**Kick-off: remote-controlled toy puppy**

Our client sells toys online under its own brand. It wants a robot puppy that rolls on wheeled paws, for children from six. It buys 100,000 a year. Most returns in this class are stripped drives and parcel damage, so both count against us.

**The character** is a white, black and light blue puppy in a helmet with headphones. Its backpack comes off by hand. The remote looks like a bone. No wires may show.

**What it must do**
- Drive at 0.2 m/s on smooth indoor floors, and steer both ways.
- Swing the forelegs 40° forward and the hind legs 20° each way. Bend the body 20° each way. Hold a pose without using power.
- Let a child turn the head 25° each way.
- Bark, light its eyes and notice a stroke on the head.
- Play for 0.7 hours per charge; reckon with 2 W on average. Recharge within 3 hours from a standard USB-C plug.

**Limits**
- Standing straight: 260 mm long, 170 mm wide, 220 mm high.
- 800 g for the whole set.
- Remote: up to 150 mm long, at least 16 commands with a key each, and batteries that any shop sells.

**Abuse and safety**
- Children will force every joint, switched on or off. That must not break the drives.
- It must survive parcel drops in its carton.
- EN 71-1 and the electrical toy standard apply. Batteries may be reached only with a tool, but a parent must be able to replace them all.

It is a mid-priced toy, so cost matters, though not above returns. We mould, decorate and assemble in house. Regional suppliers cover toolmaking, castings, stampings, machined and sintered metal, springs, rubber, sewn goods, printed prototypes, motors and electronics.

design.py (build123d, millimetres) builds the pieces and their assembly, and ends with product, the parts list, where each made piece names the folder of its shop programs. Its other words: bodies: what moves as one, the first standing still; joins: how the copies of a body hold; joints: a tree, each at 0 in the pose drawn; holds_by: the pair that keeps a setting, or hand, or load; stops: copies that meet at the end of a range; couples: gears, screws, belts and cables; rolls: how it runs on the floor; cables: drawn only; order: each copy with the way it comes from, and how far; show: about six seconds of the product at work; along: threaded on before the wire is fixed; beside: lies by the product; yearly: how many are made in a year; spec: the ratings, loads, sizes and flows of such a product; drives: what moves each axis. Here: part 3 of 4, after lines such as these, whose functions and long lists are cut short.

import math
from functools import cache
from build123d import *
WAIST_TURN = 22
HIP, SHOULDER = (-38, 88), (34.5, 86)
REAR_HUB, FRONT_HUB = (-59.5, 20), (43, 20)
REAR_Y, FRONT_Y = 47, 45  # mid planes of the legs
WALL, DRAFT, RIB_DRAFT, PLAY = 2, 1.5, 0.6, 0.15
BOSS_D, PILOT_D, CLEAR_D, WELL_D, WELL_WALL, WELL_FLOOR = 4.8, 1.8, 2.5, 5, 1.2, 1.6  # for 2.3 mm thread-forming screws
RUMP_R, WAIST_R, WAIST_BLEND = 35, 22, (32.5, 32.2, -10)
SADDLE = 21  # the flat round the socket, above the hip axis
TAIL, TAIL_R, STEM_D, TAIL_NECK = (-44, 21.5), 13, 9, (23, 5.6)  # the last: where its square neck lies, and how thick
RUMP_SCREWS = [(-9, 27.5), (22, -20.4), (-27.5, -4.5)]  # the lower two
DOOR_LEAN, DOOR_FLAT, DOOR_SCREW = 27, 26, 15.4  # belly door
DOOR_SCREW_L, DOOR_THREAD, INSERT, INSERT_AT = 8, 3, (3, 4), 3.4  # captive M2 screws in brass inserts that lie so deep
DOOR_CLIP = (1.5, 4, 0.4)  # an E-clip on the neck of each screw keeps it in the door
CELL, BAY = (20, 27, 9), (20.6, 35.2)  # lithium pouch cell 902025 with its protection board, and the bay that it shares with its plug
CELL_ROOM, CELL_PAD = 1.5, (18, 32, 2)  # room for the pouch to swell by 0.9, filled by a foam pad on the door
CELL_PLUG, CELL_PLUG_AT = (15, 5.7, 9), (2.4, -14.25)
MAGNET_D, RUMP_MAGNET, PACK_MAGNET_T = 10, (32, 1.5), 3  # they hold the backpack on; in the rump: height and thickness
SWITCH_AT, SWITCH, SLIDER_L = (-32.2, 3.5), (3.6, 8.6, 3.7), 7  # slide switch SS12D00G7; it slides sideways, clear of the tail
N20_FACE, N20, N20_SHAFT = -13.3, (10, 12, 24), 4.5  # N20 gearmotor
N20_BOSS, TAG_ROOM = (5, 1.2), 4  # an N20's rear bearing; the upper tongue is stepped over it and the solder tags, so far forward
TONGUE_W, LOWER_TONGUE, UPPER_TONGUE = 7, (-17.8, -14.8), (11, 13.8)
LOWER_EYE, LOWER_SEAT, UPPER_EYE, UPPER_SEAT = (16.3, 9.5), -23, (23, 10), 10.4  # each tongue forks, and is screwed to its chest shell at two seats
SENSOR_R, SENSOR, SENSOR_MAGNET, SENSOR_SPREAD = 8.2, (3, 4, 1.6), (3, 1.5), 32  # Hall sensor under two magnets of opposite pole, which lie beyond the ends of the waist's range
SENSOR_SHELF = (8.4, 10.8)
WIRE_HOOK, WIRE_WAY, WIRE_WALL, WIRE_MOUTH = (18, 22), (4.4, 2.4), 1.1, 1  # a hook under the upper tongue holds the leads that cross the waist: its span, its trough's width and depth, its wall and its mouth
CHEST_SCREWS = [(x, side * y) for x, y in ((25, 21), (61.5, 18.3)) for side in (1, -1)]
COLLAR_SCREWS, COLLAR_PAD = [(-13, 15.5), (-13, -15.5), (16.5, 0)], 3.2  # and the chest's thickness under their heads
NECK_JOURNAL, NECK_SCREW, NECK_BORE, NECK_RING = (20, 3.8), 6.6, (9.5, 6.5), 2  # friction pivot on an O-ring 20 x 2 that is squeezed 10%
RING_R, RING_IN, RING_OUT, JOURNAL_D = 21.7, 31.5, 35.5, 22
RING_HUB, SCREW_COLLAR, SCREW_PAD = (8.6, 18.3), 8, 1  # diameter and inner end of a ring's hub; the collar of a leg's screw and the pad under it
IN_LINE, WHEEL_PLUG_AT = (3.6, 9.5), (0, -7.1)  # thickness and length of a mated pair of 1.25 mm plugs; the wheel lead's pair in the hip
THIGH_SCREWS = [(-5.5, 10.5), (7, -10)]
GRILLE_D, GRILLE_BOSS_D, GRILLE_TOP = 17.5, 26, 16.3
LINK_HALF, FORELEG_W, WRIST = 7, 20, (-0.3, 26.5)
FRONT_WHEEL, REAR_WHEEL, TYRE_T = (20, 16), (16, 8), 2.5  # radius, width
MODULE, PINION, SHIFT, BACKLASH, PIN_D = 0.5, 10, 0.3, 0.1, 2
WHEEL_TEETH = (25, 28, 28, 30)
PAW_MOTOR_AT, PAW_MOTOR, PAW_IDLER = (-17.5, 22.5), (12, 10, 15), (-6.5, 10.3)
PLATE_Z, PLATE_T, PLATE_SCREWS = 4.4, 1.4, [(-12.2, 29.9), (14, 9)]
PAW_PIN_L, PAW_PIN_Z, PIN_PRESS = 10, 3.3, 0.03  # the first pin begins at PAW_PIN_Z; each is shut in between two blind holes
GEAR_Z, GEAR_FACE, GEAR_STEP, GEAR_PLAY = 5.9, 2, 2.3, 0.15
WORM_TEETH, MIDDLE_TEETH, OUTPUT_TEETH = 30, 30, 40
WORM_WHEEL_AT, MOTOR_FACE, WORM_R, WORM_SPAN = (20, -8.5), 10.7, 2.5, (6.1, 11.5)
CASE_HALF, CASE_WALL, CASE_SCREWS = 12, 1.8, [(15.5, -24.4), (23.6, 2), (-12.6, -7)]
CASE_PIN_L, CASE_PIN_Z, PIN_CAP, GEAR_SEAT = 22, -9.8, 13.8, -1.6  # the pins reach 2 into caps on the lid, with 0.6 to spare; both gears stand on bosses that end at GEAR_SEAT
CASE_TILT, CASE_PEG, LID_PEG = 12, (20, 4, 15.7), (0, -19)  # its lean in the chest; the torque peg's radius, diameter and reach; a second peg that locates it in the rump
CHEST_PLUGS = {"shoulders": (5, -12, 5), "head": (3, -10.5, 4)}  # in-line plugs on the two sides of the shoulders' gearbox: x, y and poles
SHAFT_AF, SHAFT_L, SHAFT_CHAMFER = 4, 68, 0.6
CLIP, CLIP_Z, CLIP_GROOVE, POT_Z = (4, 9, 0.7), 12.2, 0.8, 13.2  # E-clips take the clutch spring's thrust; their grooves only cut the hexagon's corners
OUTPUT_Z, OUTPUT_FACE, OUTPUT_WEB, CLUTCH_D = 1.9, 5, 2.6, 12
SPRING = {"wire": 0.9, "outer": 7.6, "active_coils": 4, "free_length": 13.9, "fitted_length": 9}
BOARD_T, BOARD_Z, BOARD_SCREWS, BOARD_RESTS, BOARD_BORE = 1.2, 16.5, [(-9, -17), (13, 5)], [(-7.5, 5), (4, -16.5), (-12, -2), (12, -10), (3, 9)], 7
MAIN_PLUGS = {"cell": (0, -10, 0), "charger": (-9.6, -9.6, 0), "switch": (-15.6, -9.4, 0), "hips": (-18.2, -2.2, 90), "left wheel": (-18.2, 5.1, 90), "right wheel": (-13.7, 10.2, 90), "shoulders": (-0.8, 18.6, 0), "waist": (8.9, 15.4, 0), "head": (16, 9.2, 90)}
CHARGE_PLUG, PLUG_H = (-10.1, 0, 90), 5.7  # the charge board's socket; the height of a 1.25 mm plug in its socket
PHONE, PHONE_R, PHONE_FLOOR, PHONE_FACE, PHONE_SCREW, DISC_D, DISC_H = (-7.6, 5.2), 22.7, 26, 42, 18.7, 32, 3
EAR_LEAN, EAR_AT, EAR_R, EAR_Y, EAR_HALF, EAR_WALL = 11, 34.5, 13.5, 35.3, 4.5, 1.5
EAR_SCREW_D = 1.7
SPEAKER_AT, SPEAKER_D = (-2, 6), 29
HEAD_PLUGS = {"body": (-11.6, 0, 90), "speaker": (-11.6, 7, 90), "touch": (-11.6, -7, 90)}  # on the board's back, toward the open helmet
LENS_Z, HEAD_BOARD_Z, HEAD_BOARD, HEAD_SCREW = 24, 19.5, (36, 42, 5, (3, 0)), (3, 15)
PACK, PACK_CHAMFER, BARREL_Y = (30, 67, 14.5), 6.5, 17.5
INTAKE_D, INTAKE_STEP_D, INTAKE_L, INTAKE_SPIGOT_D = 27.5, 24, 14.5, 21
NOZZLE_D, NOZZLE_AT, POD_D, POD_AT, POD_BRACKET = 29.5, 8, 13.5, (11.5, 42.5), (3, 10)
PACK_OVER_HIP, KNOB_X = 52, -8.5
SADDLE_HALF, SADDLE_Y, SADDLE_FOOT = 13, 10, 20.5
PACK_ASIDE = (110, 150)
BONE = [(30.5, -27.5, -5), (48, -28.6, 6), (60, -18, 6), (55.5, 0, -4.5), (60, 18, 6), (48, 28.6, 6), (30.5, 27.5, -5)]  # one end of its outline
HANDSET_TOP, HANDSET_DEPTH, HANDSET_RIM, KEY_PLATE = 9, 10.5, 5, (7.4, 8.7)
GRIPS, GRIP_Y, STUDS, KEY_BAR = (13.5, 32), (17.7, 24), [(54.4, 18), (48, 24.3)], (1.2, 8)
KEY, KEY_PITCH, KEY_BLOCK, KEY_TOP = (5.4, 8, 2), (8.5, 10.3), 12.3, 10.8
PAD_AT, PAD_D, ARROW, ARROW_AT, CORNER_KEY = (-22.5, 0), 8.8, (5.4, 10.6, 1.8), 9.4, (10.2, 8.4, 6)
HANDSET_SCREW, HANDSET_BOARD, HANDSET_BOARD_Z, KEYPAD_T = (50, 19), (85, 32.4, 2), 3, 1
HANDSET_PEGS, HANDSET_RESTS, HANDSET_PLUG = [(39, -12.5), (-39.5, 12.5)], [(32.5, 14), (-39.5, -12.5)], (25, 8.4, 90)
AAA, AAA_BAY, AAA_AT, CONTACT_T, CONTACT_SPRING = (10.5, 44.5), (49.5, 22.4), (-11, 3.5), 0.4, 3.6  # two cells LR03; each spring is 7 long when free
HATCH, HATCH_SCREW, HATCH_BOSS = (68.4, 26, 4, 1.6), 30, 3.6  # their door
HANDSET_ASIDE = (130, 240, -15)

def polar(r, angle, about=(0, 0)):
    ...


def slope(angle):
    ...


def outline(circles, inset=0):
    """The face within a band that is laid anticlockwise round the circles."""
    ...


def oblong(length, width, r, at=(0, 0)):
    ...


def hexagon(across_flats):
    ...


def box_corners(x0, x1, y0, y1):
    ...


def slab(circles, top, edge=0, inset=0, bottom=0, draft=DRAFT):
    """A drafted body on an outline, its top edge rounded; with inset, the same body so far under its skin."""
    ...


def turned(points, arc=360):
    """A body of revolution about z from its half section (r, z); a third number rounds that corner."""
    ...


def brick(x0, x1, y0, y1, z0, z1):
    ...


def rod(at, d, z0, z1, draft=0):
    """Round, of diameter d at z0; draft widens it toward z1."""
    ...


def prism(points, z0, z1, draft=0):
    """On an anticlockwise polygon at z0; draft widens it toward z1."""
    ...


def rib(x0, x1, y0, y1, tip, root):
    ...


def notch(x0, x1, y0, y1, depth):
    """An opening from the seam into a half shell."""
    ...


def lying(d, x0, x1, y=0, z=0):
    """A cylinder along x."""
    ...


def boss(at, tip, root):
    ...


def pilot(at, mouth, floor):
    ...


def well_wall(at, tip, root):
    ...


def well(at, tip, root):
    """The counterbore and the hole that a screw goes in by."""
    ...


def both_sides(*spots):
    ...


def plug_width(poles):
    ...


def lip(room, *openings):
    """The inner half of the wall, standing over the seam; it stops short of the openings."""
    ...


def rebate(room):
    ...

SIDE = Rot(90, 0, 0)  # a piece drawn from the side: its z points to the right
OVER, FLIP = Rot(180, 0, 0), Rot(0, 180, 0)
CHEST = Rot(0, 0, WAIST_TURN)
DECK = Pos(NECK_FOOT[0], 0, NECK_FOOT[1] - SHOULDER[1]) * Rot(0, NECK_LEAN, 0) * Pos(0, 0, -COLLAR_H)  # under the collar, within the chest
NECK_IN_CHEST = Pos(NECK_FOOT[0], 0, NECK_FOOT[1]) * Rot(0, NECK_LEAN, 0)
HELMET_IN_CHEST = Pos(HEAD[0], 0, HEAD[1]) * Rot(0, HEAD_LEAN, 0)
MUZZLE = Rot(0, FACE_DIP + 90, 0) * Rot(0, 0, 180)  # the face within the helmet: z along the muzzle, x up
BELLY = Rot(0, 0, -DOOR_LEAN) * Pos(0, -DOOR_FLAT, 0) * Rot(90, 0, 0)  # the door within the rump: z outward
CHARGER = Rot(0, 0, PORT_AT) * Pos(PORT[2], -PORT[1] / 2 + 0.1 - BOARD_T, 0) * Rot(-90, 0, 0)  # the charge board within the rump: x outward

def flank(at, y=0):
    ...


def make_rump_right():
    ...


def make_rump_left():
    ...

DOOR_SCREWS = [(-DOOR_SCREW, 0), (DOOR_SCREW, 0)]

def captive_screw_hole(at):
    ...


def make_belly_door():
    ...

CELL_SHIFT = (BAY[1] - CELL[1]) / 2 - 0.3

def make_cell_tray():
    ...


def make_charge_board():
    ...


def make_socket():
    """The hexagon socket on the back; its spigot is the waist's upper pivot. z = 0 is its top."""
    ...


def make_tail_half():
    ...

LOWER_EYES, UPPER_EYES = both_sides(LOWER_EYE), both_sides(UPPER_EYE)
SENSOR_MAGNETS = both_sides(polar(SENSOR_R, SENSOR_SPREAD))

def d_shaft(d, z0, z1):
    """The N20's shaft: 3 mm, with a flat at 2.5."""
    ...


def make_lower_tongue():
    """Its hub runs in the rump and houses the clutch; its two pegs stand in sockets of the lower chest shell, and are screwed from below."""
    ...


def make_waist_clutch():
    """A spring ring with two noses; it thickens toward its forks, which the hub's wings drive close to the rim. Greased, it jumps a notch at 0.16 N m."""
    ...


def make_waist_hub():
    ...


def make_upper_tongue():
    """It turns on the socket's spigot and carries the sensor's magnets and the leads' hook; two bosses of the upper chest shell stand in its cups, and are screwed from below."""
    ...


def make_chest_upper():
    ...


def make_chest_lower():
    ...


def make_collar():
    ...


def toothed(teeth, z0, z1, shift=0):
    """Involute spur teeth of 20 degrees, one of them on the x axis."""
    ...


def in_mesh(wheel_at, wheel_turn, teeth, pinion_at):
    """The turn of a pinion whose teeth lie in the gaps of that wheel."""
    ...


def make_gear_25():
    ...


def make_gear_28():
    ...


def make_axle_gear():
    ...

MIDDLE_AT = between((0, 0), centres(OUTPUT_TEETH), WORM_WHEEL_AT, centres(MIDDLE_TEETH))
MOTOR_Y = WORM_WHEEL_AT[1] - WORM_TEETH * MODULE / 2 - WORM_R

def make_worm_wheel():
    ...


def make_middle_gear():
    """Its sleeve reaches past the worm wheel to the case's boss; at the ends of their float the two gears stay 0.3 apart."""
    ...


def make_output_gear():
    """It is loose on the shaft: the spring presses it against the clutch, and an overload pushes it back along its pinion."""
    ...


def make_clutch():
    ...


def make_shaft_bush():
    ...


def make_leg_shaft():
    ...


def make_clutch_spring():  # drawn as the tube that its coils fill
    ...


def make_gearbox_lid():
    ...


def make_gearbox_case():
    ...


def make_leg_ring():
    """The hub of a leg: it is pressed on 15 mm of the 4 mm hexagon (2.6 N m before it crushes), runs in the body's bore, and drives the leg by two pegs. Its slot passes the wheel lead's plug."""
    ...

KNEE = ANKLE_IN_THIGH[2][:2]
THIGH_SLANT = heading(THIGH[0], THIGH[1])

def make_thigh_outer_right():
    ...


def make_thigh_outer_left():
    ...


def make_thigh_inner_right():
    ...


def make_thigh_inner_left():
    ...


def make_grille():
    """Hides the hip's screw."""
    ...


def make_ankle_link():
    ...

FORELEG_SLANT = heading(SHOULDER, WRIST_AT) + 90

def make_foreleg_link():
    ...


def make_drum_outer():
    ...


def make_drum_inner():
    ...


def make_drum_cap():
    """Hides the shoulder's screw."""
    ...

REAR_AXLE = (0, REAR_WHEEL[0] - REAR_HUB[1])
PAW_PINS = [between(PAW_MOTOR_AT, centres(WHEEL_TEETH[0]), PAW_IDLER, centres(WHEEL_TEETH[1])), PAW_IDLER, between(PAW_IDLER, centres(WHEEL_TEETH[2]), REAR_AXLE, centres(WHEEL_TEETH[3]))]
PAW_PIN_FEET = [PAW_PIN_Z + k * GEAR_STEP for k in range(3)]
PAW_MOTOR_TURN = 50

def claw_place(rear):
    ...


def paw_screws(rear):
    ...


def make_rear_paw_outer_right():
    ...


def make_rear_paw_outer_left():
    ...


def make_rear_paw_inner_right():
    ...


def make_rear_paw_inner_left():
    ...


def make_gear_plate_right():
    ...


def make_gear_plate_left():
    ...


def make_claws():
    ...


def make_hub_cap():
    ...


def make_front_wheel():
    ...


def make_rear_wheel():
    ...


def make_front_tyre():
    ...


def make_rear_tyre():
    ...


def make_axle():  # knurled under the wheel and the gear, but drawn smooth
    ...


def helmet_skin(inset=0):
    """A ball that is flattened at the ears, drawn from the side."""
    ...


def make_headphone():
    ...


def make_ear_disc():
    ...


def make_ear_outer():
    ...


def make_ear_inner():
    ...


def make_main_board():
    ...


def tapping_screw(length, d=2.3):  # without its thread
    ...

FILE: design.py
def make_shaft_screw():  # with a nylon patch, tightened to 0.08 N m; without thread and recess
    with BuildPart() as screw:
        add(turned([(0, -10), (0.8, -10), (1, -9.8), (1, 0), (SCREW_COLLAR / 2, 0), (SCREW_COLLAR / 2, 0.7), (2, 0.8), (1.9, 1.4), (1.3, 2), (0, 2)]))
    return screw.part


def make_door_screw():  # without its thread
    neck = DOOR_THREAD - DOOR_SCREW_L
    with BuildPart() as screw:
        add(turned([(0, -DOOR_SCREW_L), (0.8, -DOOR_SCREW_L), (1, 0.2 - DOOR_SCREW_L), (1, neck), (0.75, neck), (0.75, 0), (2, 0), (2, 0.9), (1.3, 1.6), (0, 1.6)]))
        with BuildSketch(Plane.XY.offset(0.7)):
            Rectangle(2, 0.5)
            Rectangle(0.5, 2)
        extrude(amount=1, mode=Mode.SUBTRACT)
    return screw.part


def make_insert():
    with BuildPart() as insert:
        add(turned(box_corners(1, INSERT[0] / 2, -INSERT[1], 0)))
    return insert.part


def e_clip(groove, outside, thick):
    with BuildPart() as clip:
        with BuildSketch():
            Circle(outside / 2)
            Circle(groove / 2, mode=Mode.SUBTRACT)
            Rectangle(outside, 0.85 * groove, align=(Align.MIN, Align.CENTER), mode=Mode.SUBTRACT)
        extrude(amount=thick)
    return clip.part


def block(length, width, height):
    with BuildPart() as part:
        Box(length, width, height, align=(Align.CENTER, Align.CENTER, Align.MIN))
    return part.part


def in_line_plug(poles):  # a mated pair as one block, along x
    return block(IN_LINE[1], plug_width(poles), IN_LINE[0])


def dowel(length):
    with BuildPart() as pin:
        add(turned([(0, 0), (0.8, 0), (PIN_D / 2, 0.2), (PIN_D / 2, length - 0.2), (0.8, length), (0, length)]))
    return pin.part


def can(width, thick, z0, z1):
    return rod((0, 0), width, z0, z1) & brick(-width, width, -thick / 2, thick / 2, z0, z1)


def make_leg_motor():
    with BuildPart() as motor:
        add([can(20, 15, -25, 0), rod((0, 0), 10, -27, -25), rod((0, 0), 6, 0, 1.6)])
        add(rod((0, 0), 2.05, -20, 2), mode=Mode.SUBTRACT)
    return motor.part


LEAD = MODULE * math.pi

def make_leg_motor_worm():
    start, end = WORM_SPAN
    root, tip = WORM_R - 1.25 * MODULE, WORM_R + MODULE
    half = lambda r: LEAD / 4 + BACKLASH / 5 + (r - WORM_R) * slope(20)
    gap = Face(Wire.make_polygon([(root, 0, -half(root)), (tip + 0.2, 0, -half(tip + 0.2)), (tip + 0.2, 0, half(tip + 0.2)), (root, 0, half(root))]))
    groove = Solid.sweep(gap, Wire([Edge.make_helix(LEAD, LEAD, WORM_R)]), is_frenet=True)
    with BuildPart() as worm:
        add(Rot(0, 0, 100) * rod((0, 0), 2 * tip, start, end))
        for turn in range(3, 9):
            add(Pos(0, 0, turn * LEAD) * groove, mode=Mode.SUBTRACT)
        add(rod((0, 0), 2, -19.8, start + 1))
    return worm.part


def make_wheel_motor():
    with BuildPart() as motor:
        add([can(*PAW_MOTOR[:2], -PAW_MOTOR[2], 0), rod((0, 0), N20_BOSS[0], -PAW_MOTOR[2] - N20_BOSS[1], -PAW_MOTOR[2]), rod((0, 0), 4, 0, 0.8)])
        add(rod((0, 0), 1.05, -12, 2), mode=Mode.SUBTRACT)
    return motor.part


def make_wheel_motor_pinion():
    with BuildPart() as pinion:
        add([toothed(PINION, GEAR_Z - PLATE_Z, GEAR_Z - PLATE_Z + GEAR_FACE, SHIFT), rod((0, 0), 1, -11.8, 2)])
    return pinion.part


def make_waist_motor():
    with BuildPart() as motor:
        add([brick(-N20[0] / 2, N20[0] / 2, -N20[1] / 2, N20[1] / 2, 0, 9), Rot(0, 0, 90) * can(N20[1], N20[0], 9, N20[2]), rod((0, 0), N20_BOSS[0], N20[2], N20[2] + N20_BOSS[1]), rod((0, 0), 4, -0.9, 0)])
        add(rod((0, 0), 3.05, -1, 6), mode=Mode.SUBTRACT)
    return motor.part


def make_waist_motor_shaft():
    with BuildPart() as shaft:
        add([rod((0, 0), 3, -1.5, 5.9), d_shaft(3, -N20_SHAFT, -1.5)])
    return shaft.part


def make_potentiometer():
    with BuildPart() as pot:
        add(brick(-5.5, 5.5, -6, 6, 0, 2.2))
        add(rod((0, 0), 7.4, 0, 3), mode=Mode.SUBTRACT)
    return pot.part


def make_potentiometer_rotor():
    with BuildPart() as rotor:
        add(rod((0, 0), 7.3, 0.1, 2.2))
        add(prism(hexagon(SHAFT_AF + 0.05), 0, 3), mode=Mode.SUBTRACT)
    return rotor.part


def make_switch():
    depth, length, width = SWITCH
    with BuildPart() as switch:
        add(brick(0, depth, -length / 2, length / 2, -width / 2, width / 2))
        add([brick(depth, depth + 3, y - 0.25, y + 0.25, -0.2, 0.2) for y in (-2, 0, 2)])
        add(brick(0, 2, -2, 2, -1.05, 1.05), mode=Mode.SUBTRACT)
    return switch.part


def make_switch_slider():
    with BuildPart() as slider:
        add(brick(-SLIDER_L, 1.95, 0, 2, -1, 1))
    return slider.part


def make_cell():
    with BuildPart() as cell:
        Box(*CELL, align=(Align.CENTER, Align.CENTER, Align.MIN))
        fillet(cell.edges().filter_by(Axis.Y), 1.5)
    return cell.part


def make_cell_connector():  # the cell's plug in its socket, as one block
    return block(*CELL_PLUG)


def make_cell_pad():  # as thick as it is bought; the door squeezes it by a quarter
    return block(*CELL_PAD)


def make_waist_sensor():
    return block(*SENSOR)


def magnet(thick, diameter=MAGNET_D):
    with BuildPart() as disc:
        Cylinder(diameter / 2, thick, align=(Align.CENTER, Align.CENTER, Align.MIN))
    return disc.part


def make_rump_magnet():
    return magnet(RUMP_MAGNET[1])


def make_sensor_magnet():
    return magnet(*SENSOR_MAGNET[::-1])


def make_pack_magnet():
    return magnet(PACK_MAGNET_T)


def make_speaker():
    with BuildPart() as speaker:
        add(turned([(0, 0), (SPEAKER_D / 2, 0), (SPEAKER_D / 2, 2), (8, 3.2), (7, 5), (0, 5)]))
    return speaker.part


def make_touch_foil():
    with BuildPart() as foil:
        add((SIDE * helmet_skin(WALL + 0.02) - SIDE * helmet_skin(WALL + 0.3)) & brick(-28, -9, -10, 10, 20, 50))
    return foil.part


def make_friction_ring():
    with BuildPart() as ring:
        Torus((NECK_JOURNAL[0] + NECK_RING) / 2, NECK_RING / 2)
    return ring.part


# ======== Backpack ========
def pack_skin(inset=0):
    """Half the box between the barrels, rim down: its side edges are bevelled, and a notch at each end parts the barrels."""
    length, width, height = PACK
    half, top, bevel = width / 2 - inset, height - inset, PACK_CHAMFER - 0.6 * inset
    section = [(-half, -1), (half, -1), (half - 0.2, top - bevel), (half - bevel, top), (bevel - half, top), (0.2 - half, top - bevel)]
    with BuildPart() as skin:
        add(prism(box_corners(inset - length / 2, length / 2 - inset, -40, 40), 0, 20, -1))
        add(Rot(0, 0, 90) * SIDE * prism(section, -30, 30), mode=Mode.INTERSECT)
        for turn in (0, 180):
            add(Rot(0, 0, turn) * prism(box_corners(length / 2 - 6 - inset, 30, -1 - inset, 1 + inset), -1, 20, 6), mode=Mode.SUBTRACT)
    return skin.part


PACK_SCREWS = [(0, side * BARREL_Y) for side in (1, -1)]


def pack_openings():
    return [*(lying(INTAKE_SPIGOT_D + 0.1, -20, 20, side * BARREL_Y) - brick(3 - PACK[0] / 2, PACK[0] / 2 - 3, -40, 40, -20, 20) for side in (1, -1)), *(notch(POD_AT[0] - POD_BRACKET[1] - 0.05, POD_AT[0] + 0.05, side * 33 - 3, side * 33 + 3, POD_BRACKET[0] / 2 + 0.05) for side in (1, -1))]


def make_pack_upper():
    length, width, height = PACK
    bridge = [(-3.5, -26.5), (11.5, -26.5), (11.5, -8), (6, -5), (6, 5), (11.5, 8), (11.5, 26.5), (-3.5, 26.5), (-3.5, 8), (-1, 5), (-1, -5), (-3.5, -8)]
    with BuildPart() as shell:
        add(pack_skin())
        add(prism(bridge, height - 1, height + 2, -10))
        for side in (1, -1):
            add(rod((KNOB_X, side * BARREL_Y), 6.5, height - 1, height + 3, -3))  # knob
            add([rib(KNOB_X + x - 0.45, KNOB_X + x + 0.45, side * BARREL_Y - 2.1, side * BARREL_Y + 2.1, height + 3.5, height + 2.9) for x in (-1.6, 0, 1.6)])
            add(slab([(x, side * (width / 2 - 3), 1.5) for x in (-7, 7)], height - 1, 1, bottom=height - 6.6, draft=2))  # rail
            add([slab([(x, side * (width / 2 - y), 0.6) for y in (2.5, 1.1)], height - 3.2, bottom=height - 6.6, draft=2) for x in (-6, -3, 0, 3, 6)])
        add(pack_skin(WALL).cut(*(boss(at, 0, 15) for at in PACK_SCREWS)), mode=Mode.SUBTRACT)
        add([rod((KNOB_X, side * BARREL_Y), 3.2, height + 1, 10, 1) for side in (1, -1)], mode=Mode.SUBTRACT)
        add([*pack_openings(), *(pilot(at, 0, 12) for at in PACK_SCREWS)], mode=Mode.SUBTRACT)
    return shell.part


PACK_MAGNET_Z = PACK_OVER_HIP - RUMP_R - 1.4


def make_pack_lower():
    """Two low fins sit on the rump; the magnet between them holds it there with about 2.5 N, five times its weight."""
    rump = Solid.make_sphere(RUMP_R, Plane(origin=(0, 0, PACK_OVER_HIP), x_dir=(0, 0, 1), z_dir=(1, 0, 0)))
    with BuildPart() as shell:
        add(pack_skin())
        add([rib(-SADDLE_HALF, SADDLE_HALF, side * SADDLE_Y - 0.8, side * SADDLE_Y + 0.8, SADDLE_FOOT, PACK[2] - 1) - rump for side in (1, -1)])
        add(rod((0, 0), MAGNET_D + 3, PACK_MAGNET_Z + 1.2, PACK[2] - 1))
        add(pack_skin(WALL).cut(*(well_wall(at, 0, 15) for at in PACK_SCREWS)), mode=Mode.SUBTRACT)
        add([*pack_openings(), *(well(at, 0, 15) for at in PACK_SCREWS), rod((0, 0), MAGNET_D + 0.1, PACK_MAGNET_Z, 12, RIB_DRAFT)], mode=Mode.SUBTRACT)
    return shell.part


def make_pack_barrel():
    """A ribbed ring with a blind mouth; one stands at each end of a barrel."""
    r, step, spigot = INTAKE_D / 2, INTAKE_STEP_D / 2, INTAKE_SPIGOT_D / 2
    with BuildPart() as barrel:
        add(turned([(0, NOZZLE_AT - 2), (spigot - 1.7, NOZZLE_AT - 2), (spigot - 1.5, -2), (spigot - 0.3, -2), (spigot, -1.7), (spigot, 0), (r - 0.6, 0), (r - 0.8, NOZZLE_AT, 0.8), (step, NOZZLE_AT), (step - 0.1, INTAKE_L, 1), (9.5, INTAKE_L), (9.3, NOZZLE_AT), (0, NOZZLE_AT)]))
        add([Rot(0, 0, 45 * k) * rib(r - 2, r + 0.2, -2, 2, 5, 0) for k in range(8)])
        add(rib(-9.4, 9.4, -0.6, 0.6, NOZZLE_AT + 1.5, NOZZLE_AT - 0.5))
    return barrel.part


def make_nozzle():
    r, bore = NOZZLE_D / 2, INTAKE_STEP_D / 2 + 0.05
    with BuildPart() as nozzle:
        add(turned([(bore + 0.07, 0), (r, 0), (r - 0.2, 11, 1.2), (12.2, 11), (12, 15.5, 0.5), (10.2, 15.5), (9.8, 9), (6, 8.6), (6, 6.8), (bore, 6.8)]))
    return nozzle.part


def make_pod():
    """Along z, with its bracket toward x; z = 0 is where the fins begin."""
    r, (thick, length) = POD_D / 2, POD_BRACKET
    with BuildPart() as pod:
        add(turned([(0, 11), (3.5, 11), (3.8, -15), (5.2, -15, 0.5), (5.3, -11.5), (r - 0.2, -11.5, 0.8), (r, 0), (r - 0.15, 11.5, 1), (4.7, 11.7), (4.6, 15, 0.5), (2.2, 15), (2.2, 13), (0, 13)]))
        add(prism(box_corners(5, POD_AT[1] - PACK[1] / 2 + WALL, -thick / 2, thick / 2), 0, -length, -RIB_DRAFT))
        add([rib(-1, 1, side * 6.2 - 2.1, side * 6.2 + 2.1, 14, 0) for side in (1, -1)])
    return pod.part


# ======== Handset ========
HANDSET_OUTLINE = [*BONE, *((-x, -y, r) for x, y, r in BONE)]
HANDSET_SCREWS = both_sides(HANDSET_SCREW, (-HANDSET_SCREW[0], HANDSET_SCREW[1]))
HATCH_SCREWS = [(side * HATCH_SCREW, 0) for side in (-1, 1)]
HATCH_PLACE = Pos(AAA_AT[0], 0, HANDSET_DEPTH - HATCH_BOSS)  # within the lower shell
AAA_ROOF = AAA_AT[1] - AAA[0] / 2 - 0.05
AAA_Y = AAA_BAY[1] / 4


def keys():
    """The outlines of the nineteen keys."""
    x, y, leg = CORNER_KEY
    rows = [oblong(*KEY, (KEY_BLOCK + i * KEY_PITCH[0], j * KEY_PITCH[1])) for i in range(4) for j in ((-1, 0, 1) if i < 3 else (0,))]
    arrows = [oblong(*(ARROW if k % 2 == 0 else (ARROW[1], ARROW[0], ARROW[2])), polar(ARROW_AT, 90 * k, PAD_AT)) for k in range(4)]
    corners = [[(PAD_AT[0] + i * a, j * b, 0.8) for a, b in ((x, y), (x + leg, y), (x, y + leg))][:: i * j] for i in (1, -1) for j in (1, -1)]
    return [*rows, [(*PAD_AT, PAD_D / 2)], *arrows, *corners]


@cache
def handset_skin(upper, inset=0):
    if upper:
        return slab(HANDSET_OUTLINE, HANDSET_TOP - inset / 2, 3.5, inset)
    return slab(HANDSET_OUTLINE, HANDSET_DEPTH, 4.5, inset)


def keypad_outline(grow=0):
    length, width, r = HANDSET_BOARD
    return oblong(length + 2 * grow, width + 2 * grow, r + grow)


def make_handset_upper():
    room, (start, end), (inner, outer) = handset_skin(True, WALL), GRIPS, GRIP_Y
    grips = [slab(oblong(end - start, outer - inner, 1.6, at), HANDSET_TOP + 0.7, 1.2) for at in both_sides(*((side * (start + end) / 2, (inner + outer) / 2) for side in (1, -1)))]
    with BuildPart() as shell:
        add([handset_skin(True), *grips])
        add(room.cut(*(boss(at, 0, 9) for at in HANDSET_SCREWS)), mode=Mode.SUBTRACT)
        add(lip(room))
        add(slab([(x, y, r - HANDSET_RIM + 0.1) for x, y, r in HANDSET_OUTLINE], 12, bottom=KEY_PLATE[0], draft=0), mode=Mode.SUBTRACT)
        add([slab(keypad_outline(0.15), 9, bottom=4, draft=0), *(pilot(at, 0, 5.6) for at in HANDSET_SCREWS)], mode=Mode.SUBTRACT)
    return shell.part


def make_key_plate():
    low, high = KEY_PLATE
    with BuildPart() as plate:
        extrude(Pos(0, 0, low) * outline(HANDSET_OUTLINE, HANDSET_RIM), high - low, dir=(0, 0, 1))
        add([slab([(side * x, y, 1.8)], high + 1, 0.7, bottom=high - 0.1) for x, y in both_sides(*STUDS) for side in (1, -1)])
        add(slab([(KEY_BAR[0], side * KEY_BAR[1], 1.2) for side in (-1, 1)], high + 1, 0.7, bottom=high - 0.1))
        add([slab([(x, y, r + 0.2) for x, y, r in key], high, bottom=low, draft=0) for key in keys()], mode=Mode.SUBTRACT)
    return plate.part


def make_keypad():
    """A soft mat whose rim stands on the board; each key lies 0.2 over a tactile switch that is 2 high."""
    foot, top = HANDSET_BOARD_Z + BOARD_T, KEY_PLATE[0]
    with BuildPart() as keypad:
        add(slab(keypad_outline(), top, bottom=foot, draft=1) - slab(keypad_outline(-1.3), top - KEYPAD_T, bottom=foot, draft=1))
        add([slab(key, KEY_TOP, 0.5, bottom=top) for key in keys()])
    return keypad.part


def make_handset_board():
    with BuildPart() as board:
        with BuildSketch():
            add(outline(keypad_outline()))
            with Locations(*HANDSET_PEGS):
                Circle(1.05, mode=Mode.SUBTRACT)
        extrude(amount=BOARD_T)
    return board.part


def aaa_bay(grow=0):
    return rib(AAA_AT[0] - AAA_BAY[0] / 2 - grow, AAA_AT[0] + AAA_BAY[0] / 2 + grow, -AAA_BAY[1] / 2 - grow, AAA_BAY[1] / 2 + grow, AAA_ROOF - grow, HANDSET_DEPTH)


def hatch_seat(grow=0):
    length, width, r, thick = HATCH
    play = grow + PLAY
    return slab(oblong(length + 2 * play, width + 2 * play, r + play, (AAA_AT[0], 0)), HANDSET_DEPTH, bottom=HANDSET_DEPTH - thick - grow, draft=0)


# The contacts within the lower shell, each with its back on an end of the bay: the double one, the plus and the minus
CONTACTS = [Pos(AAA_AT[0] + end * AAA_BAY[0] / 2, y, AAA_AT[1]) * Rot(0, 0, 90 + 90 * end) for end, y in ((-1, 0), (1, AAA_Y), (1, -AAA_Y))]


def contact_tag(grow=0):
    return brick(0, CONTACT_T + grow, -1.5 - grow, 1.5 + grow, AAA_ROOF - AAA_AT[1] - 1.1 - 5 * abs(grow), 0)


def make_handset_lower():
    """The cells' bay, which also carries the board."""
    room, top = handset_skin(False, WALL), -HANDSET_BOARD_Z
    nuts = [part for at in HATCH_SCREWS for part in (rod(at, 9.6, -1.3, HATCH_BOSS - 1, RIB_DRAFT), rod(at, 5.7, top - HATCH_PLACE.position.Z, 0, RIB_DRAFT))]
    bores = [part for at in HATCH_SCREWS for part in (rod(at, 7.6, 0, HATCH_BOSS), rod(at, INSERT[0] + 0.3, -INSERT_AT, 0, RIB_DRAFT), rod(at, INSERT[0] - 0.12, -INSERT_AT - INSERT[1] - 1.2, 0, 0.55))]
    with BuildPart() as shell:
        add(handset_skin(False))
        add(room.cut(hatch_seat(1.3), *(well_wall(at, 0, 11) for at in HANDSET_SCREWS)), mode=Mode.SUBTRACT)
        add(rebate(room), mode=Mode.SUBTRACT)
        add([aaa_bay(AAA_ROOF - top), *(HATCH_PLACE * nut for nut in nuts)])
        add([*(rod(at, 3.6, top, HANDSET_DEPTH - 1, RIB_DRAFT) for at in (*HANDSET_PEGS, *HANDSET_RESTS)), *(rod(at, 2, top, top - BOARD_T) for at in HANDSET_PEGS)])
        add([aaa_bay(), hatch_seat(), *(HATCH_PLACE * bore for bore in bores), *(well(at, 0, 11) for at in HANDSET_SCREWS)], mode=Mode.SUBTRACT)
        add([place * contact_tag(-0.03) for place in CONTACTS], mode=Mode.SUBTRACT)
        add([place * rib(-2, 0.2, -1, 1, -1.5, -8) for place in CONTACTS[1:]], mode=Mode.SUBTRACT)  # the wires reach the backs of the contacts
    return shell.part


def make_handset_door():
    length, width, r, thick = HATCH
    with BuildPart() as door:
        add(slab(oblong(length, width, r), HATCH_BOSS, bottom=HATCH_BOSS - thick, draft=0))
        add([rod(at, 7.3, 0, HATCH_BOSS - 1, RIB_DRAFT) for at in HATCH_SCREWS])
        add([captive_screw_hole(at) for at in HATCH_SCREWS], mode=Mode.SUBTRACT)
    return door.part


def cell_contact(*poles):  # its conical spring is drawn solid
    """poles: the place and the reach of each stud or spring."""
    half = max(y for y, _ in poles) + 4.5
    with BuildPart() as contact:
        add([brick(0, CONTACT_T, -half, half, -4.5, 4.5), contact_tag()])
        add([Pos(CONTACT_T, y, 0) * Rot(0, 90, 0) * turned([(0, 0), (3, 0), (2, reach), (0, reach)]) for y, reach in poles])
    return contact.part


CONTACT_STUD = AAA_BAY[0] - AAA[1] - 2 * CONTACT_T - CONTACT_SPRING


def make_handset_cell():
    r, length = AAA[0] / 2, AAA[1]
    with BuildPart() as cell:
        add(turned([(0, 0), (r, 0), (r, length - 0.8), (1.9, length - 0.8), (1.9, length), (0, length)]))
    return cell.part


# ======== Where the pieces stand. Of a pair, the first is the right one; of the gearboxes, the hips' ========
HANDS = [Location(), FLIP]
SIGNS = [1, -1]
RUMP = flank(HIP)
DOOR = RUMP * BELLY
TRAY = DOOR * OVER
CELL_SOCKET = TRAY * Pos(*CELL_PLUG_AT, CELL_ROOM)
SWITCH_PLACE = RUMP * Pos(*SWITCH_AT) * Rot(90, 0, 0)
WAIST = CHEST * Pos(0, 0, HIP[1])
WAIST_SENSOR = Pos(SENSOR_R, 0, HIP[1] + SENSOR_SHELF[0])
CHEST_SEAM = CHEST * Pos(0, 0, SHOULDER[1])
NECK = CHEST * NECK_IN_CHEST
HELMET = CHEST * HELMET_IN_CHEST
FACE = HELMET * MUZZLE
PHONES = [HELMET * SIDE * Pos(*PHONE) * Rot(0, 0, EAR_LEAN) * hand for hand in HANDS]
EARS = [phone * Pos(0, 0, EAR_Y) for phone in PHONES]
WAIST_MOTOR = Pos(0, 0, HIP[1] + N20_FACE)

GEARBOXES = [RUMP * Rot(0, 0, -DOOR_LEAN) * OVER, CHEST * flank(SHOULDER) * Rot(0, 0, CASE_TILT)]
SHAFT_TURNS = [-DOOR_LEAN, FORELEG_SLANT - CASE_TILT]  # of the hexagon within its gearbox
SHAFTS = [box * Rot(0, 0, turn) for box, turn in zip(GEARBOXES, SHAFT_TURNS)]
MIDDLE_TURNS = [in_mesh((0, 0), turn, OUTPUT_TEETH, MIDDLE_AT) for turn in SHAFT_TURNS]
WHEEL_TURNS = [in_mesh(MIDDLE_AT, turn, MIDDLE_TEETH, WORM_WHEEL_AT) for turn in MIDDLE_TURNS]
LEG_MOTORS = [box * Pos(MOTOR_FACE, MOTOR_Y) * Rot(0, 90, 0) for box in GEARBOXES]
WORM_TURNS = [90 - 360 * (WORM_WHEEL_AT[0] - MOTOR_FACE) / LEAD - WORM_TEETH * (turn + 90) for turn in WHEEL_TURNS]
SPRING_FOOT = OUTPUT_Z - SPRING["fitted_length"]
MAIN_BOARD_AT = GEARBOXES[0] * OVER * Pos(0, 0, BOARD_Z)

THIGHS = [flank(HIP, -side * REAR_Y) for side in SIGNS]
DRUMS = [CHEST * flank(SHOULDER, -side * FRONT_Y) * Rot(0, 0, FORELEG_SLANT) * hand for side, hand in zip(SIGNS, HANDS)]
RINGS = [*(RUMP * hand for hand in HANDS), *(CHEST * flank(SHOULDER) * Rot(0, 0, FORELEG_SLANT) * hand for hand in HANDS)]
WHEEL_PLUGS = [RUMP * hand * Pos(*WHEEL_PLUG_AT, RING_OUT + IN_LINE[1] / 2 - 1.5) * Rot(0, 90, 0) * Rot(90, 0, 0) * Pos(0, 0, -IN_LINE[0] / 2) for hand in HANDS]
SHOULDER_PLUG = GEARBOXES[1] * Pos(*CHEST_PLUGS["shoulders"][:2], CASE_HALF)
HEAD_PLUG = GEARBOXES[1] * Pos(*CHEST_PLUGS["head"][:2], -CASE_HALF) * OVER
PAWS = [*(flank(REAR_HUB, -side * REAR_Y) for side in SIGNS), *(CHEST * flank(FRONT_HUB, -side * FRONT_Y) for side in SIGNS)]
AXLES = [paw * Pos(*at) for paw, at in zip(PAWS, (REAR_AXLE, REAR_AXLE, (0, 0), (0, 0)))]
PAW_GEAR_TURNS = [0]  # from the axle back to the motor
for wheel_at, teeth, pinion_at in zip((REAR_AXLE, *PAW_PINS[::-1]), WHEEL_TEETH[::-1], (*PAW_PINS[::-1], PAW_MOTOR_AT)):
    PAW_GEAR_TURNS.append(in_mesh(wheel_at, PAW_GEAR_TURNS[-1], teeth, pinion_at))


def outward(frames, at, z, turn=0, inward=False):
    """In a right and a left limb that are mirror images: a place so far outboard, facing out."""
    return [frame * Pos(*at[:2], side * z) * Rot(0, 0, turn) * (OVER if (side < 0) != inward else Location()) for frame, side in zip(frames, SIGNS)]


def limb_screws(frames, screws, link):
    """The screws that go in from a limb's inner side: those of the right limb, then those of the left."""
    pairs = [outward(frames, at, -z - WELL_FLOOR, inward=True) for at, z in (*((at, 0) for at in screws), (link, LINK_HALF))]
    return [pair[k] for k in range(2) for pair in pairs]


def paw_gears(stage):
    return outward(PAWS, (*PAW_PINS, REAR_AXLE)[stage], GEAR_Z + stage * GEAR_STEP, PAW_GEAR_TURNS[3 - stage])


def heads(frame, spots, z, up=False):
    """Screws whose heads bear at z; they point down that axis, or up it."""
    return [frame * Pos(*at, z) * (OVER if up else Location()) for at in spots]


BACKPACK = Pos(*PACK_ASIDE, SADDLE_FOOT)
PACK_ENDS = [BACKPACK * Pos(end * PACK[0] / 2, -side * BARREL_Y) * Rot(0, end * 90, 0) for end in SIGNS for side in SIGNS]
PODS = [BACKPACK * turn * Pos(POD_AT[0], -POD_AT[1]) * Rot(0, 90, 0) * Rot(0, 0, 90) for turn in (Location(), OVER)]
HANDSET = Pos(*HANDSET_ASIDE[:2], HANDSET_DEPTH) * Rot(0, 0, HANDSET_ASIDE[2])
HANDSET_BACK = HANDSET * OVER
HANDSET_BOARD_AT = HANDSET_BACK * Pos(0, 0, -HANDSET_BOARD_Z - BOARD_T)  # its switches are on its back, under the keys
HANDSET_CELLS = [HANDSET_BACK * CONTACTS[0] * Pos(CONTACT_T + CONTACT_SPRING, AAA_Y) * Rot(0, 90, 0), HANDSET_BACK * CONTACTS[2] * Pos(CONTACT_T + CONTACT_SPRING, 0) * Rot(0, 90, 0)]
DOORS = [(DOOR, DOOR_SCREWS), (HANDSET_BACK * HATCH_PLACE, HATCH_SCREWS)]


# ======== Helpers for the product's lists ========
def nth(name, *numbers):
    return [f"{name}-{n}" for n in numbers]


def run(name, count, k=1):
    """The k-th run of so many copies."""
    return nth(name, *range(count * (k - 1) + 1, count * k + 1))


def spot(frame, *point):
    return [round(v, 3) for v in (frame * Pos(*point)).position]


def way(frame, sign=1):
    return [round(sign * v, 5) + 0 for v in frame.z_axis.direction]


def steps(frame, sign, travel, *lots):
    """Lots of copies that are put one after another, all from the same side of a frame."""
    return [{"put": lot if isinstance(lot, list) else [lot], "from": way(frame, sign), "travel": travel} for lot in lots]


def group(name, base, *rest):
    return {"group": name, "steps": [{"put": base if isinstance(base, list) else [base]}, *rest]}


def hinge(name, on, frame, at=(0, 0), **more):
    return {"name": name, "type": "hinge", "on": on, "moves": name, "at": spot(frame, *at), "axis": way(frame), **more}


def geared(follows, drive, ratio, follower, driver):
    return {"follows": follows, "drive": drive, "ratio": ratio, "between": [follower, driver]}


def limb(k):
    return ("right", "left")[k - 1]


GIRDLES = {1: ("hips", "rump"), 2: ("shoulders", "chest")}


def gearbox_fixed(k):
    return [*nth("Gearbox case", k), *nth("Gearbox lid", k), *run("Gearbox screw", 3, k), *run("Gearbox pin", 2, k), *nth("Leg motor", k), *nth("Potentiometer", k)]


def gearbox_output(k):
    # The output gear is listed with its shaft, as it turns until the clutch slips
    return [*(f"{name}-{k}" for name in ("Leg shaft", "Output gear", "Clutch", "Clutch spring", "Shaft bush", "Potentiometer rotor")), *(copy for name in ("Leg ring", "Shaft screw", "Shaft clip", "Claws") for copy in run(name, 2, k)), *run("Hub cap", 4, k)]


def hind_leg(k):
    shells = [f"{name} {half} {limb(k)}-1" for name in ("Thigh", "Rear paw") for half in ("outer", "inner")]
    singles = [f"{name}-{k}" for name in ("Grille", "Ankle link", "Wheel motor", "Wheel connector")]
    return [*shells, f"Gear plate {limb(k)}-1", *singles, *run("Thigh screw", 3, k), *run("Rear paw screw", 3, k), *run("Gear plate screw", 2, k), *run("Gear pin", 3, k)]


def foreleg(k):
    singles = [f"{name}-{k}" for name in ("Drum outer", "Drum inner", "Drum cap", "Foreleg link")]
    return [*(f"Front paw {half} {limb(k)}-1" for half in ("outer", "inner")), *singles, *run("Drum screw", 3, k), *run("Front paw screw", 2, k)]


def leg_train(k):
    """From a leg shaft back to its motor: each turning part with its frame, its copy, and its ratio to the one before."""
    name, box = GIRDLES[k][0], GEARBOXES[k - 1]
    sense = -1 if k == 1 else 1  # the hips' gearbox lies upside down
    return [(f"{name} middle gear", box * Pos(*MIDDLE_AT), f"Middle gear-{k}", -sense * OUTPUT_TEETH / PINION),
            (f"{name} worm wheel", box * Pos(*WORM_WHEEL_AT), f"Worm wheel-{k}", -MIDDLE_TEETH / PINION),
            (f"{name} rotor", LEG_MOTORS[k - 1], f"Leg motor worm-{k}", -WORM_TEETH)]


def wheel_train(k):
    """The same from a rear axle."""
    parts = zip(("third gear", "second gear", "first gear", "rotor"), (*PAW_PINS[::-1], PAW_MOTOR_AT), (f"Gear 28-{k + 2}", f"Gear 28-{k}", f"Gear 25-{k}", f"Wheel motor pinion-{k}"), WHEEL_TEETH[::-1])
    return [(f"{limb(k)} {name}", PAWS[k - 1] * Pos(*at), copy, -teeth / PINION) for name, at, copy, teeth in parts]


# Each train: the body that carries it, the joint and the gear at its slow end, and its parts
TRAINS = [*((GIRDLES[k][1], GIRDLES[k][0], f"Output gear-{k}", leg_train(k)) for k in (1, 2)), *(("hips", f"{limb(k)} rear wheel", f"Axle gear-{k}", wheel_train(k)) for k in (1, 2))]


def train_couples(joint, gear, parts):
    before = [(joint, gear), *((name, copy) for name, _, copy, _ in parts)]
    return [geared(name, drive, ratio, copy, driver) for (name, _, copy, ratio), (drive, driver) in zip(parts, before)]


def gearbox_order(k):
    box, shaft, clips = GEARBOXES[k - 1], SHAFTS[k - 1], run("Shaft clip", 2, k)
    last = steps(box, -1, 25, "Main board-1", run("Main board screw", 2)) if k == 1 else [*steps(box, 1, 8, "Shoulder connector-1"), *steps(box, -1, 8, "Head connector-1")]
    return group(f"gearbox {k}", f"Gearbox case-{k}", *steps(box, 1, 30, run("Gearbox pin", 2, k)),
                 group(f"shaft {k}", f"Leg shaft-{k}", *steps(box, -1, 35, f"Shaft bush-{k}"), *steps(box, 1, 45, f"Clutch spring-{k}", f"Output gear-{k}", f"Clutch-{k}")),
                 *steps(box, 1, 50, f"@shaft {k}", [f"Leg motor-{k}", f"Leg motor worm-{k}"], f"Worm wheel-{k}", f"Middle gear-{k}", f"Gearbox lid-{k}", run("Gearbox screw", 3, k)),
                 *steps(shaft * Rot(0, 90, 0), -1, 12, clips), *steps(box, 1, 25, [f"Potentiometer-{k}", f"Potentiometer rotor-{k}"]), *last)


def clipped_on(door, clips):
    """An E-clip is pushed sideways onto its screw's neck, and then slides up into the door."""
    return {"put": clips, "path": [[round(v, 3) for v in (door * Pos(x, 0, -2.5)).position - door.position] for x in (0, -5)]}


def swung_in(lot):
    """A tongue goes into the left half of the rump while it points to the right, and is then swung to its place."""
    return {"put": [lot], "turn": {"at": [0, 0, HIP[1]], "axis": [0, 0, 1], "angle": -2 * WAIST_TURN}, "from": way(RUMP), "travel": 40}


def hind_leg_order(k):
    paw, out, hand = PAWS[k - 1], SIGNS[k - 1], limb(k)
    caps = run("Hub cap", 2, k)[::out]
    inside = [f"@axle {k}", run("Gear pin", 3, k), f"Gear 28-{k + 2}", f"Gear 28-{k}", f"Gear 25-{k}", f"Gear plate {hand}-1", run("Gear plate screw", 2, k), [f"Wheel motor-{k}", f"Wheel motor pinion-{k}"], f"@rear wheel {k}"]
    return group(f"{hand} hind leg", f"Rear paw outer {hand}-1",
                 group(f"axle {k}", f"Axle-{k}", *steps(paw, out, 12, f"Axle gear-{k}")),
                 group(f"rear wheel {k}", f"Rear wheel-{k}", *steps(paw, out, 12, f"Rear tyre-{k}")),
                 *steps(paw, -out, 50, *inside, f"Ankle link-{k}", f"Claws-{k}", f"Rear paw inner {hand}-1", run("Rear paw screw", 3, k), caps[1]),
                 *steps(paw, out, 40, f"Thigh outer {hand}-1", caps[0]), *steps(paw, -out, 45, f"Thigh inner {hand}-1", run("Thigh screw", 3, k), f"Wheel connector-{k}"))


def foreleg_order(k):
    paw, out, hand = PAWS[k + 1], SIGNS[k - 1], limb(k)
    caps = run("Hub cap", 2, k + 2)[::out]
    return group(f"{hand} foreleg", f"Front paw outer {hand}-1",
                 group(f"front wheel {k}", f"Front wheel-{k}", *steps(paw, out, 35, f"Front tyre-{k}", f"Axle-{k + 2}")),
                 *steps(paw, -out, 50, f"@front wheel {k}", f"Foreleg link-{k}", f"Claws-{k + 2}", f"Front paw inner {hand}-1", run("Front paw screw", 2, k), caps[1]),
                 *steps(paw, out, 40, f"Drum outer-{k}", caps[0]), *steps(paw, -out, 45, f"Drum inner-{k}", run("Drum screw", 3, k)))


def ear_order(k):
    phone = PHONES[k - 1]
    return [group(f"ear {k}", f"Ear outer-{k}", *steps(phone, -1, 12, f"Ear inner-{k}", f"Ear screw-{k}")),
            *steps(phone, 1, 25, f"@ear {k}", f"Headphone-{k}", run("Headphone screw", 2, k), f"Ear disc-{k}")]


def rolled(distance):
    """The rear wheels drive; the front ones run along."""
    return {"roll": distance, **{f"{limb(k)} front wheel": -round(math.degrees(distance / FRONT_WHEEL[0])) for k in (1, 2)}}


def moulded(finish, *names, material="ABS"):
    return {name: {"folder": name.lower().replace(" ", "_"), "material": material, "finish": finish} for name in names}


def tapping(length, *names):
    return {f"{name} screw": {"bought": f"TAPPING 2.3x{length}"} for name in names}


def machine_screw(bought, grams, start, end):
    return {"bought": bought, "finish": "zinc steel", "material": "steel", "grams": grams, "threads": [{"male": True, "d": 2, "pitch": 0.4, "from": [0, 0, -start], "to": [0, 0, -end]}]}


def unit(bought, finish, material, grams):
    """A bought unit; grams holds each of its pieces."""
    return {name: {"bought": bought, "finish": finish, "material": material, "grams": weight} for name, weight in grams.items()}


WHITE, BLACK, GREY, BLUE, NATURAL = "white plastic", "black plastic", "#46464a plastic", "#7db4dc plastic", "#efe9d8 plastic"
HALVES = [f"{half} {hand}" for half in ("outer", "inner") for hand in ("right", "left")]
HEAD_COPIES = [*(f"{name}-1" for name in ("Neck", "Friction ring", "Neck plate", "Nape", "Helmet crown", "Touch foil", "Helmet side right", "Helmet side left", "Speaker", "Face", "Nose", "Nose screw", "Eye lenses", "Head board")),
               *(copy for name in ("Neck screw", "Nape screw", "Crown screw", "Helmet screw", "Headphone", "Ear disc", "Ear outer", "Ear inner", "Ear screw", "Head board screw") for copy in run(name, 2)), *run("Headphone screw", 4), *run("Face screw", 4)]
HANDSET_CONTACTS = [f"{name} contact-1" for name in ("Double", "Plus", "Minus")]
UP = Location()


def terminal(body, frame, *point):
    return body, Vector(spot(frame, *point))


def main_plug(name, along=0):
    x, y, turn = MAIN_PLUGS[name]
    return terminal("rump", MAIN_BOARD_AT, *polar(along, turn, (x, y)), BOARD_T + (0.6 if name == "cell" else PLUG_H))


def head_plug(name):
    return terminal("head", FACE, *HEAD_PLUGS[name][:2], HEAD_BOARD_Z - BOARD_T - PLUG_H)


def in_line(body, frame, end, across=0):
    return terminal(body, frame, end * IN_LINE[1] / 2, across, IN_LINE[0] / 2)

def via(body, *points):
    """Points of a cable's way; those on chest and head are given with the waist straight."""
    return [terminal(body, CHEST if body in ("chest", "head") else UP, *point) for point in points]


def hooked_in(y, z):
    """The way of a lead that rises into the upper tongue's hook, and lies there at y and z."""
    back, front = WIRE_HOOK
    return via("chest", (back - 3.5, y, z - 1.5), (back - 0.5, y, z - 0.1), (front, y, z))


# Each kind of lead: the diameter of its wires, and their colours. The touch foil is one plate of a capacitor, so its plug's ground pole stays empty
CELL_LEAD, CHARGE_LEAD, PAIR, TOUCH_LEAD = (1.1, ["red", "black", "white"]), (0.7, ["red", "black", "white"]), (0.8, ["red", "black"]), (0.6, ["yellow"])
SENSOR_LEAD, HEAD_LEAD = (0.6, ["red", "yellow", "black"]), (0.7, ["red", "green", "white", "black"])


def cable(lead, *stations):
    """The wires of a lead, side by side along one way."""
    (d, colours), points = lead, [point for _, point in stations]
    legs = [(b - a).normalized() for a, b in zip(points, points[1:])]
    ways = [(before + after).normalized() for before, after in zip([legs[0], *legs], [*legs, legs[-1]])]
    aside, frames = Vector(1, 0, 0), []
    for point, along in zip(points, ways):
        aside = (aside - along * aside.dot(along)).normalized()
        frames.append(Location(Plane(origin=point, x_dir=aside, z_dir=along)))
    step = 360 / len(colours)
    spread = d / 2 / math.sin(math.radians(step / 2)) if len(colours) > 1 else 0
    return [{"d": d, "finish": f"{colour} plastic", "through": [[body, spot(frame, *polar(spread, k * step)), way(frame)] for (body, _), frame in zip(stations, frames)]} for k, colour in enumerate(colours)]


def handset_wire(colour, contact, *points):
    """From the back of a contact to the plug on the handset's board."""
    plug = terminal("rump", HANDSET_BOARD_AT, *HANDSET_PLUG[:2], BOARD_T + PLUG_H)
    return cable((0.7, [colour]), terminal("rump", HANDSET_BACK * contact, 0, 0, -3), *(terminal("rump", HANDSET_BACK, *point) for point in points), plug)[0]


if __name__ == "__main__":
    screw_6, screw_8, screw_12 = (tapping_screw(length) for length in (6, 8, 12))
    door_screw, door_clip, insert, clip, sensor_magnet, wheel_plug = make_door_screw(), e_clip(*DOOR_CLIP), make_insert(), e_clip(*CLIP), make_sensor_magnet(), in_line_plug(2)
    ear_screw, shaft_screw = tapping_screw(5, EAR_SCREW_D), make_shaft_screw()
    paw_pin, case_pin = dowel(PAW_PIN_L), dowel(CASE_PIN_L)
    case, lid, leg_shaft, bush, spring, clutch = make_gearbox_case(), make_gearbox_lid(), make_leg_shaft(), make_shaft_bush(), make_clutch_spring(), make_clutch()
    output_gear, middle_gear, worm_wheel, leg_motor, worm = make_output_gear(), make_middle_gear(), make_worm_wheel(), make_leg_motor(), make_leg_motor_worm()
    pot, pot_rotor, ring, grille, ankle_link, foreleg_link = make_potentiometer(), make_potentiometer_rotor(), make_leg_ring(), make_grille(), make_ankle_link(), make_foreleg_link()
    drum_outer, drum_inner, drum_cap, claws, hub_cap, axle = make_drum_outer(), make_drum_inner(), make_drum_cap(), make_claws(), make_hub_cap(), make_axle()
    rear_wheel, rear_tyre, front_wheel, front_tyre = make_rear_wheel(), make_rear_tyre(), make_front_wheel(), make_front_tyre()
    gear_25, gear_28, axle_gear, wheel_motor, wheel_pinion = make_gear_25(), make_gear_28(), make_axle_gear(), make_wheel_motor(), make_wheel_motor_pinion()
    tail_half, headphone, ear_disc, ear_outer, ear_inner = make_tail_half(), make_headphone(), make_ear_disc(), make_ear_outer(), make_ear_inner()
    pack_barrel, nozzle, pod, handset_cell = make_pack_barrel(), make_nozzle(), make_pod(), make_handset_cell()

    assembly = Compound(children=[
        RUMP * make_rump_right(),  # Rump right-1
        RUMP * make_rump_left(),  # Rump left-1
        *[place * screw_8 for place in heads(RUMP, RUMP_SCREWS, WELL_FLOOR)],  # Rump screw
        *[RUMP * Pos(*TAIL) * turn * tail_half for turn in (Location(), OVER)],  # Tail half
        Pos(0, 0, HIP[1] + SADDLE) * make_socket(),  # Socket-1
        DOOR * make_belly_door(),  # Belly door-1
        TRAY * make_cell_tray(),  # Cell tray-1
        *[place * insert for door in DOORS for place in heads(*door, -INSERT_AT)],  # Door insert
        TRAY * make_cell_pad(),  # Cell pad-1
        RUMP * CHARGER * make_charge_board(),  # Charge board-1
        TRAY * Pos(0, CELL_SHIFT, CELL_ROOM) * make_cell(),  # Cell-1
        CELL_SOCKET * make_cell_connector(),  # Cell connector-1
        Pos(HIP[0], 0, HIP[1] + RUMP_MAGNET[0]) * make_rump_magnet(),  # Rump magnet-1
        *[place * door_screw for door in DOORS for place in heads(*door, WELL_FLOOR)],  # Door screw
        *[place * door_clip for door in DOORS for place in heads(*door, 0.05)],  # Door clip
        SWITCH_PLACE * make_switch(),  # Switch-1
        SWITCH_PLACE * make_switch_slider(),  # Switch slider-1
        MAIN_BOARD_AT * make_main_board(),  # Main board-1
        *[place * screw_6 for place in heads(MAIN_BOARD_AT, [(x, -y) for x, y in BOARD_SCREWS], BOARD_T)],  # Main board screw
        WAIST_MOTOR * make_waist_motor(),  # Waist motor-1
        CHEST * WAIST_MOTOR * make_waist_motor_shaft(),  # Waist motor shaft-1
        WAIST * make_waist_hub(),  # Waist hub-1
        WAIST * make_waist_clutch(),  # Waist clutch-1
        WAIST * make_lower_tongue(),  # Lower tongue-1
        *[place * screw_8 for place in heads(WAIST, LOWER_EYES, LOWER_SEAT - WELL_FLOOR, up=True)],  # Lower tongue screw
        WAIST * make_upper_tongue(),  # Upper tongue-1
        *[place * screw_6 for place in heads(WAIST, UPPER_EYES, UPPER_SEAT - WELL_FLOOR, up=True)],  # Upper tongue screw
        *[WAIST * Pos(*at, UPPER_TONGUE[1] - SENSOR_MAGNET[1]) * sensor_magnet for at in SENSOR_MAGNETS],  # Sensor magnet
        WAIST_SENSOR * make_waist_sensor(),  # Waist sensor-1
        CHEST_SEAM * make_chest_upper(),  # Chest upper-1
        CHEST_SEAM * OVER * make_chest_lower(),  # Chest lower-1
        *[place * screw_8 for place in heads(CHEST_SEAM * OVER, CHEST_SCREWS, WELL_FLOOR)],  # Chest screw
        CHEST_SEAM * DECK * make_collar(),  # Collar-1
        *[place * screw_8 for place in heads(CHEST_SEAM * DECK, COLLAR_SCREWS, -COLLAR_PAD, up=True)],  # Collar screw

        *[box * case for box in GEARBOXES],  # Gearbox case
        *[box * lid for box in GEARBOXES],  # Gearbox lid
        *[place * screw_8 for box in GEARBOXES for place in heads(box, CASE_SCREWS, CASE_HALF)],  # Gearbox screw
        *[box * Pos(*at, CASE_PIN_Z) * case_pin for box in GEARBOXES for at in (MIDDLE_AT, WORM_WHEEL_AT)],  # Gearbox pin
        *[place * leg_motor for place in LEG_MOTORS],  # Leg motor
        *[place * Rot(0, 0, turn) * worm for place, turn in zip(LEG_MOTORS, WORM_TURNS)],  # Leg motor worm
        *[box * Pos(*WORM_WHEEL_AT) * Rot(0, 0, turn) * worm_wheel for box, turn in zip(GEARBOXES, WHEEL_TURNS)],  # Worm wheel
        *[box * Pos(*MIDDLE_AT) * Rot(0, 0, turn) * middle_gear for box, turn in zip(GEARBOXES, MIDDLE_TURNS)],  # Middle gear
        *[shaft * Pos(0, 0, OUTPUT_Z) * output_gear for shaft in SHAFTS],  # Output gear
        *[shaft * Pos(0, 0, OUTPUT_Z + OUTPUT_WEB) * clutch for shaft in SHAFTS],  # Clutch
        *[shaft * Pos(0, 0, SPRING_FOOT) * spring for shaft in SHAFTS],  # Clutch spring
        *[shaft * Pos(0, 0, SPRING_FOOT) * OVER * bush for shaft in SHAFTS],  # Shaft bush
        *[shaft * leg_shaft for shaft in SHAFTS],  # Leg shaft
        *[shaft * end * Pos(0, 0, CLIP_Z) * clip for shaft in SHAFTS for end in (Location(), OVER)],  # Shaft clip
        SHOULDER_PLUG * in_line_plug(CHEST_PLUGS["shoulders"][2]),  # Shoulder connector-1
        HEAD_PLUG * in_line_plug(CHEST_PLUGS["head"][2]),  # Head connector-1
        *[box * Pos(0, 0, POT_Z) * pot for box in GEARBOXES],  # Potentiometer
        *[shaft * Pos(0, 0, POT_Z) * pot_rotor for shaft in SHAFTS],  # Potentiometer rotor

        *[place * ring for place in RINGS],  # Leg ring
        *[place * Pos(0, 0, RING_OUT + WALL + SCREW_PAD) * shaft_screw for place in RINGS],  # Shaft screw
        *[place * wheel_plug for place in WHEEL_PLUGS],  # Wheel connector
        THIGHS[0] * make_thigh_outer_right(),  # Thigh outer right-1
        THIGHS[0] * make_thigh_inner_right(),  # Thigh inner right-1
        THIGHS[1] * make_thigh_outer_left(),  # Thigh outer left-1
        THIGHS[1] * make_thigh_inner_left(),  # Thigh inner left-1
        *[place * screw_8 for place in limb_screws(THIGHS, THIGH_SCREWS, KNEE)],  # Thigh screw
        *[place * grille for place in outward(THIGHS, (0, 0), GRILLE_TOP - 1, THIGH_SLANT + 90)],  # Grille
        *[paw * ankle_link for paw in PAWS[:2]],  # Ankle link
        PAWS[0] * make_rear_paw_outer_right(),  # Rear paw outer right-1
        PAWS[0] * make_rear_paw_inner_right(),  # Rear paw inner right-1
        PAWS[1] * make_rear_paw_outer_left(),  # Rear paw outer left-1
        PAWS[1] * make_rear_paw_inner_left(),  # Rear paw inner left-1
        *[place * screw_8 for place in limb_screws(PAWS[:2], *paw_screws(True))],  # Rear paw screw
        PAWS[0] * Pos(0, 0, PLATE_Z) * make_gear_plate_right(),  # Gear plate right-1
        PAWS[1] * Pos(0, 0, -PLATE_Z) * make_gear_plate_left(),  # Gear plate left-1
        *[outward(PAWS, at, PLATE_Z, inward=True)[k] * screw_6 for k in range(2) for at in PLATE_SCREWS],  # Gear plate screw
        *[outward(PAWS, at, foot)[k] * paw_pin for k in range(2) for at, foot in zip(PAW_PINS, PAW_PIN_FEET)],  # Gear pin
        *[place * wheel_motor for place in outward(PAWS, PAW_MOTOR_AT, PLATE_Z, -PAW_MOTOR_TURN)],  # Wheel motor
        *[place * wheel_pinion for place in outward(PAWS, PAW_MOTOR_AT, PLATE_Z, PAW_GEAR_TURNS[4])],  # Wheel motor pinion
        *[place * gear_25 for place in paw_gears(0)],  # Gear 25
        *[place * gear_28 for place in (*paw_gears(1), *paw_gears(2))],  # Gear 28
        *[place * axle_gear for place in paw_gears(3)],  # Axle gear
        *[place * hand * axle for place, hand in zip(AXLES, HANDS * 2)],  # Axle
        *[place * rear_wheel for place in AXLES[:2]],  # Rear wheel
        *[place * rear_tyre for place in AXLES[:2]],  # Rear tyre
        *[place * front_wheel for place in AXLES[2:]],  # Front wheel
        *[place * front_tyre for place in AXLES[2:]],  # Front tyre
        *[paw * claw_place(k < 2) * Rot(0, 90, 0) * claws for k, paw in enumerate(PAWS)],  # Claws
